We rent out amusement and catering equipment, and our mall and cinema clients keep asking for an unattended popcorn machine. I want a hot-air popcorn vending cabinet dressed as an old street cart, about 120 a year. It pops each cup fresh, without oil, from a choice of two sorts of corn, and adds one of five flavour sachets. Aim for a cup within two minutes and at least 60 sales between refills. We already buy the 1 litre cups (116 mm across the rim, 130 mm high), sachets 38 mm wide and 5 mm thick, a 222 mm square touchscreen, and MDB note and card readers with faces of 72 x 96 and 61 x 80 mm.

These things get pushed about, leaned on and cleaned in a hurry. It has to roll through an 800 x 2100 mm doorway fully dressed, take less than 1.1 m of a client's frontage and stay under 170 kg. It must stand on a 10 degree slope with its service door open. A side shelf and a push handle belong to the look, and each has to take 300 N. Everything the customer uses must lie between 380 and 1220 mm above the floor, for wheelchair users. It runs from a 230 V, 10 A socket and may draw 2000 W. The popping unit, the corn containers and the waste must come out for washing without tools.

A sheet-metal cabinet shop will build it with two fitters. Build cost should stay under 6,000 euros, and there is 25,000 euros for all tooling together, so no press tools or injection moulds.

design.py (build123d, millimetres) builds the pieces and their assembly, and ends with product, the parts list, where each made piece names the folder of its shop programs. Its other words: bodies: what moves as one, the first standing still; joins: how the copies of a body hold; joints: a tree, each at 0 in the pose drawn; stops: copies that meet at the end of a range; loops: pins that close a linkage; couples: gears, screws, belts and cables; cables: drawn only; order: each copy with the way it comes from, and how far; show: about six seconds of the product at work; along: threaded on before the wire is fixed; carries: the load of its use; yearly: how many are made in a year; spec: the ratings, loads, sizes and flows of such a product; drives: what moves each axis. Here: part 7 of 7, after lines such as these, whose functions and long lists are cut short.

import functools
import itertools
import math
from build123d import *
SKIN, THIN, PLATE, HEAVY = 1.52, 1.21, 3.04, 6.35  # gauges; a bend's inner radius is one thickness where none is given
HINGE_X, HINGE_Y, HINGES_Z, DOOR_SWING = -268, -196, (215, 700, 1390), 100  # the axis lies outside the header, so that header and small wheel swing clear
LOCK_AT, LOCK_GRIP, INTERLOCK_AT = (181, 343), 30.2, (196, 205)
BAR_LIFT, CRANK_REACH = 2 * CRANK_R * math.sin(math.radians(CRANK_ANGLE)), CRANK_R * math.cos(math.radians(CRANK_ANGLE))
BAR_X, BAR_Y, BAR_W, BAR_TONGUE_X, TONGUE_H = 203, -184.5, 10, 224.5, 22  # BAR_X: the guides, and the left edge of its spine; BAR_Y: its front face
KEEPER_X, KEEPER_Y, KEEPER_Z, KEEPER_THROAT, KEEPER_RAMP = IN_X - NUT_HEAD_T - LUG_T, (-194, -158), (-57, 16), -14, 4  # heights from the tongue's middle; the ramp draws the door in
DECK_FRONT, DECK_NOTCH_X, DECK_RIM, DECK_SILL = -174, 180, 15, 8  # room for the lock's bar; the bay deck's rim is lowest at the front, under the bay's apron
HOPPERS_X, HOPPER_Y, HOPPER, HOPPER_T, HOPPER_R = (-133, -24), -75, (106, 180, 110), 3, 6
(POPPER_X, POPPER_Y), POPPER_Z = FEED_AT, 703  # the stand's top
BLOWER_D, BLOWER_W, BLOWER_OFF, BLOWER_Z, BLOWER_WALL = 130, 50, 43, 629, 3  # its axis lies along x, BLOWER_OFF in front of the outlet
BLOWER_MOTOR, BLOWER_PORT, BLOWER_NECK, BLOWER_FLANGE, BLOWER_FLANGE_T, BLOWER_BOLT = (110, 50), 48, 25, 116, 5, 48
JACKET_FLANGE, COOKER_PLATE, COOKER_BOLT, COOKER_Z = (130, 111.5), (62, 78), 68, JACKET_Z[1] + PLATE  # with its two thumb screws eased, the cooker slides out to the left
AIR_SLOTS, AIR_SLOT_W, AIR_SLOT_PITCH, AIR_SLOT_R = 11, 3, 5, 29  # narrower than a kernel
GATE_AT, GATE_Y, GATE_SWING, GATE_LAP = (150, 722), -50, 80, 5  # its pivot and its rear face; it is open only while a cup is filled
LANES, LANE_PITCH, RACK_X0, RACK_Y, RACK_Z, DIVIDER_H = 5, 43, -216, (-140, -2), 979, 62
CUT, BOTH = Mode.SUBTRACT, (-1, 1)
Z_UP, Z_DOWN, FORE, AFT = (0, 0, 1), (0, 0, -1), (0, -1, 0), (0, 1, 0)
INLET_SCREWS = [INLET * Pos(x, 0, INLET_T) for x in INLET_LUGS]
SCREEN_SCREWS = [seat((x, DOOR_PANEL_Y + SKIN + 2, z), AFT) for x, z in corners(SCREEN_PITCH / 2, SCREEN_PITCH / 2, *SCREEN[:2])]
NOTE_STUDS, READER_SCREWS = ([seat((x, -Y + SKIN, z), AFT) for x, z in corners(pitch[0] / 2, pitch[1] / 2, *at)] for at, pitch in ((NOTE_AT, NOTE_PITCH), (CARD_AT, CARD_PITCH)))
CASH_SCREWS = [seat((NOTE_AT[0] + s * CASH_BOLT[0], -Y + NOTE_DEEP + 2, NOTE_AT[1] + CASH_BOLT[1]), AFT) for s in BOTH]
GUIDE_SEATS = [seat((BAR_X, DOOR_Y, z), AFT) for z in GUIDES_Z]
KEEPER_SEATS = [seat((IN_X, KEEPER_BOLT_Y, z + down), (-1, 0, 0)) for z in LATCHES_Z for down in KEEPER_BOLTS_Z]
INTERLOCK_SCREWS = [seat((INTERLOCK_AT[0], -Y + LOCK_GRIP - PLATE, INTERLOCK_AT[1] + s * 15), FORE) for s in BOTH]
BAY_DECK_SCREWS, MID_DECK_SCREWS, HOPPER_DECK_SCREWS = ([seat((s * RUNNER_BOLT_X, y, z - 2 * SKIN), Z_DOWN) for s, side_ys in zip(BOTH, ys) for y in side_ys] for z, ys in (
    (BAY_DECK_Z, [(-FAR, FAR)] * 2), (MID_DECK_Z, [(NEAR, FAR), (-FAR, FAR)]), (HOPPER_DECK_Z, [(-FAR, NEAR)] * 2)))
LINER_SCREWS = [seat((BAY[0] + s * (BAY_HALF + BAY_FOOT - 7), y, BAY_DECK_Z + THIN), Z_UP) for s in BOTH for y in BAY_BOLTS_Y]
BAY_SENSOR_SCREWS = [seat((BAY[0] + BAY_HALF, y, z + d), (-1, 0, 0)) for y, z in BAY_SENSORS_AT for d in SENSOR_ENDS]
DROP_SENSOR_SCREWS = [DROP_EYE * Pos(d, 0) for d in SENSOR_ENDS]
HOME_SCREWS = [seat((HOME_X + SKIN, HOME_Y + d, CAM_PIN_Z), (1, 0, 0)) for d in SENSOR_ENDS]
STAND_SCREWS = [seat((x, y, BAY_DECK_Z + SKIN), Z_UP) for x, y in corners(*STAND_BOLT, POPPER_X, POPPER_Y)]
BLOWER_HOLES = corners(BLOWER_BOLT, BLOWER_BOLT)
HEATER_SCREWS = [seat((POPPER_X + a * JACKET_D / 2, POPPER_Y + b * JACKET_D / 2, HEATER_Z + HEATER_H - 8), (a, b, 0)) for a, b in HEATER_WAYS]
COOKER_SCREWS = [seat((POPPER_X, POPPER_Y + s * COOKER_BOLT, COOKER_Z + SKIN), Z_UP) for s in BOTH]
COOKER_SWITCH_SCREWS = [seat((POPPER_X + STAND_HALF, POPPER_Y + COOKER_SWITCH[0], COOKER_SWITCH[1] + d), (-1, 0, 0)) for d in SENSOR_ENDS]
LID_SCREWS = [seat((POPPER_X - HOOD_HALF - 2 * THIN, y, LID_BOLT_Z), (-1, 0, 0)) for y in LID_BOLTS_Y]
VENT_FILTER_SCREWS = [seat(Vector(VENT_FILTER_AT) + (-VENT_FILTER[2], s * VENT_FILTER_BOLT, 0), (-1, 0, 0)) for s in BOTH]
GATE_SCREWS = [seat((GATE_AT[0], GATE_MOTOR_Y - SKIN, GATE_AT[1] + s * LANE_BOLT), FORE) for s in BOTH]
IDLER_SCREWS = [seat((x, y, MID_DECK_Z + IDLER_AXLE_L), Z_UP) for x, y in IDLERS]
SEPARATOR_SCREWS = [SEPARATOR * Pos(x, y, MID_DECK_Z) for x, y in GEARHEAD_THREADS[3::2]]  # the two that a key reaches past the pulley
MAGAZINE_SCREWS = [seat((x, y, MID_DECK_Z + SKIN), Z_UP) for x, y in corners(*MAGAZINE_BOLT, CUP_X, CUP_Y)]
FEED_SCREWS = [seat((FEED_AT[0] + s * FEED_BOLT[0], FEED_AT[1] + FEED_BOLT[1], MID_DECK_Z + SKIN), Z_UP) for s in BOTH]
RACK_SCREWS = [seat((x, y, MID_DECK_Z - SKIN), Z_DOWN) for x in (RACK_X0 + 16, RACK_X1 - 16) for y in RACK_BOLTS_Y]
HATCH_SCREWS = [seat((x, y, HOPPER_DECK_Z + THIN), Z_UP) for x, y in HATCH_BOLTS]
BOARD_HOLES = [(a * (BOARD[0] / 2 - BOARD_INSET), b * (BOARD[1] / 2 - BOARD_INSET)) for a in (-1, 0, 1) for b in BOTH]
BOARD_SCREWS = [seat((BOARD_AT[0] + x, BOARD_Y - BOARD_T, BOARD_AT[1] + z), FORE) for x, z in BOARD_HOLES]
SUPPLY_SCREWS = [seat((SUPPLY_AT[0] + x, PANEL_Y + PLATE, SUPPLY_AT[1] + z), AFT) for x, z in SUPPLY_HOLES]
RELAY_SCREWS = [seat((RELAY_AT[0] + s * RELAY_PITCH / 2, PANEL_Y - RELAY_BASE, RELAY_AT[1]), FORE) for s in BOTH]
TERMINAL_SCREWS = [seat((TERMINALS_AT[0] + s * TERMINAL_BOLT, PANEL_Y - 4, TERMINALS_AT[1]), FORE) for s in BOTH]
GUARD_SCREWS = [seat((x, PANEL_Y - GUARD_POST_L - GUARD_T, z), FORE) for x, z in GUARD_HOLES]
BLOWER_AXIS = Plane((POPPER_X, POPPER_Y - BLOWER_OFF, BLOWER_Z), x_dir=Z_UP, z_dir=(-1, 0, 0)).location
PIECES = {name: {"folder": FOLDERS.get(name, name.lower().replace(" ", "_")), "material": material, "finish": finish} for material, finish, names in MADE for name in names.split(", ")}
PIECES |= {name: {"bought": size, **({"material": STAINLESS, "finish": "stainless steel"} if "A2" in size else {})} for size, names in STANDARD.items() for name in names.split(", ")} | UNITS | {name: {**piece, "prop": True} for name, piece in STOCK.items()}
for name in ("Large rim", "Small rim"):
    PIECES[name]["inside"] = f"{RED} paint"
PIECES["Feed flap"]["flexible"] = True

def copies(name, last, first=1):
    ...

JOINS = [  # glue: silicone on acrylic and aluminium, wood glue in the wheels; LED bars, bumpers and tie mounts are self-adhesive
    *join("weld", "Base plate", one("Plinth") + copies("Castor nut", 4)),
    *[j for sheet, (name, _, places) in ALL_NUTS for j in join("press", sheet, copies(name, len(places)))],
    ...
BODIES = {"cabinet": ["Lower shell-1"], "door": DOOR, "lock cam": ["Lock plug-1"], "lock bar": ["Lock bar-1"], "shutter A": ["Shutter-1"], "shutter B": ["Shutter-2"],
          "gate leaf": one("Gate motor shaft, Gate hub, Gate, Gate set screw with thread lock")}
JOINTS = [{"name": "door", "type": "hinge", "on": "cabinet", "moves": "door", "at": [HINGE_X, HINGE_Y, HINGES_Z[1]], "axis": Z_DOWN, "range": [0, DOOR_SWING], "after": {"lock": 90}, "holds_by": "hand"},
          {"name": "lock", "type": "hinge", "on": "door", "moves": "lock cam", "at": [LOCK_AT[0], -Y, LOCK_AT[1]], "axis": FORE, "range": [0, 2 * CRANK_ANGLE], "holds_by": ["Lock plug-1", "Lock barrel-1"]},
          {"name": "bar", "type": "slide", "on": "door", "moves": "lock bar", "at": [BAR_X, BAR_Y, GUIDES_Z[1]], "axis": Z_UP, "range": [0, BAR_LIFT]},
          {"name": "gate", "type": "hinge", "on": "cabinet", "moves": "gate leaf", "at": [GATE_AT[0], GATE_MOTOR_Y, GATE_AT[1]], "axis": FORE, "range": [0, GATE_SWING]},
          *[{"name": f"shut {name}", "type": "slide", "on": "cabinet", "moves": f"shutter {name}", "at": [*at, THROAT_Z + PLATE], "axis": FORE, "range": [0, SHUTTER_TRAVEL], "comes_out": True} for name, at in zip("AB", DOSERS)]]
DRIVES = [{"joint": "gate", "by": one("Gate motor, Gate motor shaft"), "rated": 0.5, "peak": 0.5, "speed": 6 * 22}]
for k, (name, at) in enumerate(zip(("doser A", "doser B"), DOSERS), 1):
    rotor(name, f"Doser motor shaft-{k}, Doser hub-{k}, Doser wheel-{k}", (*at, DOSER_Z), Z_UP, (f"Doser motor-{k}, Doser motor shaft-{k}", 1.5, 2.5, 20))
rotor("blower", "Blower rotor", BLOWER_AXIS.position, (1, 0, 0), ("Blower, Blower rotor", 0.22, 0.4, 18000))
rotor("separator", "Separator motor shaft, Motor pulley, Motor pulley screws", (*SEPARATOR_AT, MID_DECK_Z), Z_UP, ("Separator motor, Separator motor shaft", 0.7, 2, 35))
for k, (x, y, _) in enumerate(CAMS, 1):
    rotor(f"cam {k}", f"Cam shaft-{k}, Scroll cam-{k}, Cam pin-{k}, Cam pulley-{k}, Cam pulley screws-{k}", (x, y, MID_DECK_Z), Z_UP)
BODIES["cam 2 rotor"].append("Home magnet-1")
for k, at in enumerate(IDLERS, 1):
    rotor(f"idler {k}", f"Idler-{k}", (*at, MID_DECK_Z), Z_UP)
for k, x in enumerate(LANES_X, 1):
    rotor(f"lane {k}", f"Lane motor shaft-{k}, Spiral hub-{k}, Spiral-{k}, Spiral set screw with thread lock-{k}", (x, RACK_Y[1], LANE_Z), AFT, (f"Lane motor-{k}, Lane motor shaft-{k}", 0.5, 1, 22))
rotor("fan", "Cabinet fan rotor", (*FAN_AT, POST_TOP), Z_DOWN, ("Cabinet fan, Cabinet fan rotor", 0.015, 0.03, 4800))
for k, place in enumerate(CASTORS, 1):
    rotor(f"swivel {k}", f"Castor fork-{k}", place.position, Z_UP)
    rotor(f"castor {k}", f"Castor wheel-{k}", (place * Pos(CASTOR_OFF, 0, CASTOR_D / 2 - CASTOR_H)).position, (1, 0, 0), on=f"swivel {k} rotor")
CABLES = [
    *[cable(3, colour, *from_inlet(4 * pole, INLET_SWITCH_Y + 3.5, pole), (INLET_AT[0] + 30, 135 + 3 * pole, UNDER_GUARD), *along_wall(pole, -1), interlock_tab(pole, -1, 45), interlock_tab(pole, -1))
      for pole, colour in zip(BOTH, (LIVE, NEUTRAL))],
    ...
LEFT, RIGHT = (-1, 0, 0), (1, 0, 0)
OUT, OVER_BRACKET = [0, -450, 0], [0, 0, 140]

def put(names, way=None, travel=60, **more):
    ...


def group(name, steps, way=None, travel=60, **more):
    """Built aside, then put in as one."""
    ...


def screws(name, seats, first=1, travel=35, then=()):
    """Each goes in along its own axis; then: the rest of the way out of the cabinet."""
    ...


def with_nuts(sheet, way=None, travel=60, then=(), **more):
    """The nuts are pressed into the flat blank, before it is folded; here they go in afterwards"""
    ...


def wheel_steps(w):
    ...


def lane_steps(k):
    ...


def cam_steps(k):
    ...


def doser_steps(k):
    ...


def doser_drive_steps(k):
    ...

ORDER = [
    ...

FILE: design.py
    *group("electrics", [
        *with_nuts("Electrical tray-1"), put(copies("Board standoff", len(BOARD_HOLES)), AFT), put("Controller board", FORE), *screws("Board screw", BOARD_SCREWS), put("Power supply, Power supply cover", FORE),
        put(copies("Supply washer", 4), AFT), *screws("Supply screw", SUPPLY_SCREWS), put("Relay base, Relay body, Relay terminals", FORE), *screws("Relay screw", RELAY_SCREWS),
        put("Relay cover", FORE), put("Terminal block", FORE), *screws("Terminal block screw", TERMINAL_SCREWS), put("Earth terminal-1", FORE), put("Earth screw-1", FORE), put(copies("Guard spacer", 4), FORE)],
        path=[[0, -30, 0], [0, 0, 75], OUT]),
    put(copies("Tray fixing nut", 4), FORE), put("Mains inlet, Mains switch rocker", AFT, 40), *screws("Inlet screw", INLET_SCREWS), put("Inlet boot", FORE),
    put("Electrical guard", path=[[0, -100, 0], [0, 0, 60], OUT]), *screws("Guard screw", GUARD_SCREWS, then=[OVER_BRACKET, OUT]),
    put("Door interlock", path=[[0, 40, 0], [-60, 0, 0], OUT]), *screws("Interlock screw", INTERLOCK_SCREWS), put(copies("Door bumper", 2), FORE),
    put("Cable tie mount-1", RIGHT), put(copies("Cable tie mount", 5, 3), FORE), put(copies("Cable tie mount", 11, 10), FORE), put(copies("Cable tie mount", 7, 6), path=[[-150, 0, 0], OUT]),
    *group("mid deck", [
        *with_nuts("Mid deck-1"), put("Deck rib, Flue", Z_UP), *group("canopy", [put("Canopy"), *with_nuts("Vent box-1", LEFT)], Z_DOWN), put("Home bracket", Z_DOWN),
        put("Exhaust filter", LEFT), *screws("Filter screw", VENT_FILTER_SCREWS), put("Home switch", LEFT), *screws("Sensor screw", HOME_SCREWS, 7),
        *[step for k in range(1, 5) for step in cam_steps(k)], put("Separator motor, Separator motor shaft", Z_DOWN), *screws("Separator motor screw with thread lock", SEPARATOR_SCREWS),
        put("Motor pulley, Motor pulley screws", Z_UP), put("Belt", in_place="wound"),  # the endless belt is laid slack over the pulleys; the idlers take it up, and the motor is slid out to tighten it
        *[put(f"Idler axle-{k}, Idler-{k}", (1, s, 0), 30) for k, s in enumerate(BOTH, 1)], *screws("Idler screw with thread lock", IDLER_SCREWS),
        put("Cup magazine", Z_UP), *screws("Magazine screw", MAGAZINE_SCREWS),
        *group("rack", [*with_nuts("Sachet tray-1", then=[OUT]), put("Lane motor plate", Z_UP), put(copies("Lane divider", LANES + 1), Z_UP), put("Pocket back", FORE), put("Sachet chute", FORE),
                        put("Optical sensor-3", (1, 0, -1)), *screws("Sensor screw", DROP_SENSOR_SCREWS, 5, 70), put("Pocket baffle", Z_UP, 80), put("Pocket front", Z_UP, 220),
                        *[step for k in range(1, LANES + 1) for step in lane_steps(k)]], FORE, 220),
        *screws("Rack screw", RACK_SCREWS),
        *group("kernel feed", [put("Feed tube"), put("Feed flange", Z_DOWN), *group("feed cap", [put("Feed cap"), put("Feed flap", Z_DOWN)], Z_UP), put("Kernel chute", (0, -1, 1))], Z_UP, 80), *screws("Feed screw", FEED_SCREWS),
        put("Feed sleeve", Z_DOWN)], FORE, 430),
    *[put(f"Mid deck screw-{k}", path=[[0, 0, -200], [-place.position.X / 4, 0, 0], OUT]) for k, place in enumerate(MID_DECK_SCREWS, 1)],
    *group("bay deck", [
        *with_nuts("Bay deck-1"), put("Waste pipe", Z_DOWN), put("Husk pipe", Z_UP, 160), put("Bin lid", Z_DOWN), put("Gate bracket", RIGHT), put("Gate motor, Gate motor shaft", AFT, 15), *screws("Gate motor screw with thread lock", GATE_SCREWS),
        *group("gate", [put("Gate hub"), put("Gate", FORE)], FORE), put("Gate set screw with thread lock", Z_UP),
        *group("bay", [put("Bay liner"), put("Bay apron", FORE), put("Bay roof", Z_UP), put("Bay grommet, Cable tie mount-8, Cable tie mount-9", Z_UP), put("LED bar-2", path=[[0, 0, -30], [0, -40, 0]]),
                       put(copies("Optical sensor", 2), RIGHT), *screws("Sensor screw", BAY_SENSOR_SCREWS)], Z_UP, 250),
        *screws("Liner screw", LINER_SCREWS),
        *group("popper", [
            *with_nuts("Popper stand-1"), put("Cooker switch bracket", RIGHT), put("Air jacket", Z_UP), *with_nuts("Jacket flange-1", Z_UP), put("Blower gasket", Z_DOWN, 150), put("Blower, Blower rotor", Z_DOWN, 150),
            *[put(f"Blower screw with thread lock-{k}", path=[[0, 0, 20], [x, y, 0]]) for k, (x, y) in enumerate(BLOWER_HOLES, 1)],
            *group("heater", [put("Heater"), put("Diffuser", Z_DOWN), put("Diffuser screw with thread lock", Z_DOWN)], Z_UP, 80), *screws("Heater screw", HEATER_SCREWS), put("Heater grommet", AFT),
            put("Heater guard", Z_UP), put("Heater guard screw with thread lock", Z_UP), put("Temperature probe", FORE, 25), put("Cooker switch", RIGHT), *screws("Sensor screw", COOKER_SWITCH_SCREWS, 9), put("Earth terminal-3", LEFT), put("Earth screw-3", LEFT)], path=[[0, 0, DECK_RIM + 5], [0, 220, 0]]),
        *screws("Stand screw", STAND_SCREWS)], FORE, 430),
    *screws("Bay deck screw", BAY_DECK_SCREWS), put("Air filter", path=[[-90, 0, 0], OUT]),

    *group("cooker", [put("Cooker plate"), put("Chamber", Z_UP), put("Popcorn chute", Z_UP), put("Hood", Z_UP), *with_nuts("Hood side-1", LEFT), put("Hood screen", RIGHT), put("Hood lid", Z_UP), *screws("Hood lid screw", LID_SCREWS)],
           path=[[-215, 0, 0], [0, 0, -104], OUT]),  # the operator's way, for washing it
    *screws("Cooker screw", COOKER_SCREWS, travel=12, then=[[-215, 0, 0], OUT]), put("Cup stack", path=[[0, 0, 195], [0, -200, 0]]),
    *group("hopper deck", [*with_nuts("Hopper deck-1"), *doser_steps(1), *doser_steps(2), *doser_drive_steps(1), *doser_drive_steps(2), put(copies("Shutter", 2), FORE, 80), put("LED bar-1", FORE)], FORE, 300),
    *screws("Hopper deck screw", HOPPER_DECK_SCREWS), put(copies("Hopper", 2), path=[[0, 0, 8], OUT]), put("Butterfly corn, Mushroom corn", path=[[0, 0, HOPPER[2] + 3], OUT]),
    *group("lid", [put("Hopper lid"), put("Lid seal", Z_DOWN), put(copies("Lid plug", 2), Z_DOWN)], path=[[0, 0, 8], [0, -250, 0]]),
    put("Hatch cover", FORE, 120), *screws("Hatch screw", HATCH_SCREWS), put("Waste bin", FORE, 300),
    *group("bay floor", [put("Bay floor"), put("Cup seat", Z_UP)], path=[[0, 0, 30], [0, -200, 0]]), *group("portion", [put("Cup"), put("Popcorn", Z_UP, 140)], path=[[0, 0, 8], [0, -170, 0]]),
    put(copies("Lock keeper", 3), FORE), put(copies("Keeper washer", len(KEEPER_SEATS)), path=[[-5, 0, 0], OUT]), *screws("Keeper screw with thread lock", KEEPER_SEATS, travel=28, then=[OUT]),
    put(copies("Hinge washer", 3), LEFT),
    *group("door", [
        put("Door skin"), put(copies("Door stile", 2), AFT), put(copies("Door rail", 5), AFT), *with_nuts("Front panel-1", FORE), put("Front header", FORE),
        put("Hinge lug-3, Hinge lug-4, Upper hinge lug-2", LEFT), put("Large wheel plate, Small wheel plate", FORE), put(copies("Weld stud", 8, 5), AFT),
        put("Window bezel, Screen bezel, Bay bezel, Port bezel, Front border, Sign rim", FORE), put("Sign face", FORE), put("Window inlay, Screen inlay, Bay inlay, Port inlay, Sign band", FORE),
        put("Window pane, Touchscreen", AFT), *screws("Screen screw with locking patch", SCREEN_SCREWS), put("Note reader, Note reader hood", AFT),
        put(copies("Note reader nut", 4), AFT, 100), put("Card reader, Card reader display", FORE),
        *screws("Reader screw", READER_SCREWS), put("Cash box", AFT, 100), *screws("Cash box screw", CASH_SCREWS),
        put("Lock barrel", FORE), put("Lock nut", AFT), put("Lock plug", AFT),  # the plug comes in its barrel, and only its cam is screwed on from behind
        *screws("Guide rivet nut", GUIDE_SEATS), put(copies("Bar guide", 3), AFT), put("Lock bar", AFT), put(copies("Guide washer", 3), AFT), *screws("Guide screw with thread lock", GUIDE_SEATS),
        put("LED bar-5", AFT), put("Door rivet nut-2", AFT), *[put(name, path=[[20, 0, 0], [0, 200, 0]]) for name in ("Door rivet nut-1", "Earth terminal-4", "Door earth screw")],
        put("Check rope eye-2, Cable tie mount-2", AFT), put("Door check screw with thread lock", AFT)],
        turn={"at": [KEEPER_X, BAR_Y, 0], "axis": Z_UP, "angle": 0.8}, path=[[-8.5, 0, 0], [0, -200, 0]]),
    put(copies("Hinge washer", 6, 4), Z_UP, 20), put(copies("Hinge pin", 3), Z_UP, 36), put(copies("Hinge washer", 9, 7), Z_DOWN, 20), put(copies("Hinge nut with thread lock", 3), Z_DOWN, 20),
    *wheel_steps("Large"), *wheel_steps("Small"),
]

product = {
    "name": "PopCart robotic popcorn vending cart",
    "yearly": 120,
    "pieces": PIECES,
    "bodies": BODIES,
    "joins": JOINS,
    "joints": JOINTS,
    "stops": [{"joint": "door", "at": 0, "between": ["Door stile-2", "Door bumper-1"]}, {"joint": "door", "at": DOOR_SWING, "between": ["Hinge lug-3", "Lower shell-1"]},
              {"joint": "gate", "at": 0, "between": ["Gate-1", "Bay roof-1"]}, *[{"joint": "bar", "at": at, "between": ["Lock bar-1", "Bar guide-1"]} for at in (0, BAR_LIFT)],
              *[{"joint": f"shut {name}", "at": 0, "between": [f"Shutter-{k}", f"Shutter frame-{k}"]} for k, name in enumerate("AB", 1)]],
    "loops": [{"between": ["lock bar", "lock cam"], "type": "slot", "at": [LOCK_AT[0] + CRANK_REACH, BAR_Y + PLATE / 2, LOCK_AT[1] - BAR_LIFT / 2], "axis": FORE, "along": RIGHT}],
    "couples": [{"follows": f"cam {k}", "drive": "separator", "between": [f"Cam pulley-{k}", "Motor pulley-1"], "belt": "Belt-1"} for k in range(1, 5)]
    + [{"follows": f"idler {k}", "drive": "separator", "between": [f"Idler-{k}", "Motor pulley-1"], "belt": "Belt-1", "crossed": True} for k in (1, 2)],
    "drives": DRIVES,
    "cables": CABLES,
    "order": ORDER,
    "show": [
        {"light": True, "seconds": 0.4}, {"move": {"lock": 90}, "seconds": 0.4}, {"move": {"door": DOOR_SWING}, "seconds": 1.4},
        {"move": {"separator": 360}, "seconds": 1.7}, {"move": {"doser A": 120, "doser B": 120}, "seconds": 1},
        {"move": {"gate": GATE_SWING}, "seconds": 0.7}, {"move": {"blower": 3600, "fan": 1800}, "seconds": 1, "steady": True}, {"move": {"gate": 0}, "seconds": 0.7},
        {"move": {f"lane {k}": 360 for k in range(1, LANES + 1)}, "seconds": 2.7},
        {"move": {"door": 0}, "seconds": 1.2}, {"move": {"lock": 0}, "seconds": 0.4}],
    "carries": [{"on": ["Shelf-1"], "newtons": 50}],
    "spec": {"grams": 141000, "volts": 230, "watts": 2000, "hot": {"Heater-1": 230},  # that is the air that leaves the heater; its coils are hotter
             "flows": [{"of": "air", "bar": 0.03, "in": list((BLOWER_AXIS * Pos(0, 0, BLOWER_W / 2 + BLOWER_NECK - 5)).position), "out": [POPPER_X, POPPER_Y, COOKER_Z + 60], "bore": AIR_SLOT_W - 0.5}],
             "loads": [{"on": "Shelf-1", "newtons": 300, "way": Z_DOWN}, {"on": "Handle rope-1", "newtons": 300, "way": RIGHT}]},
}
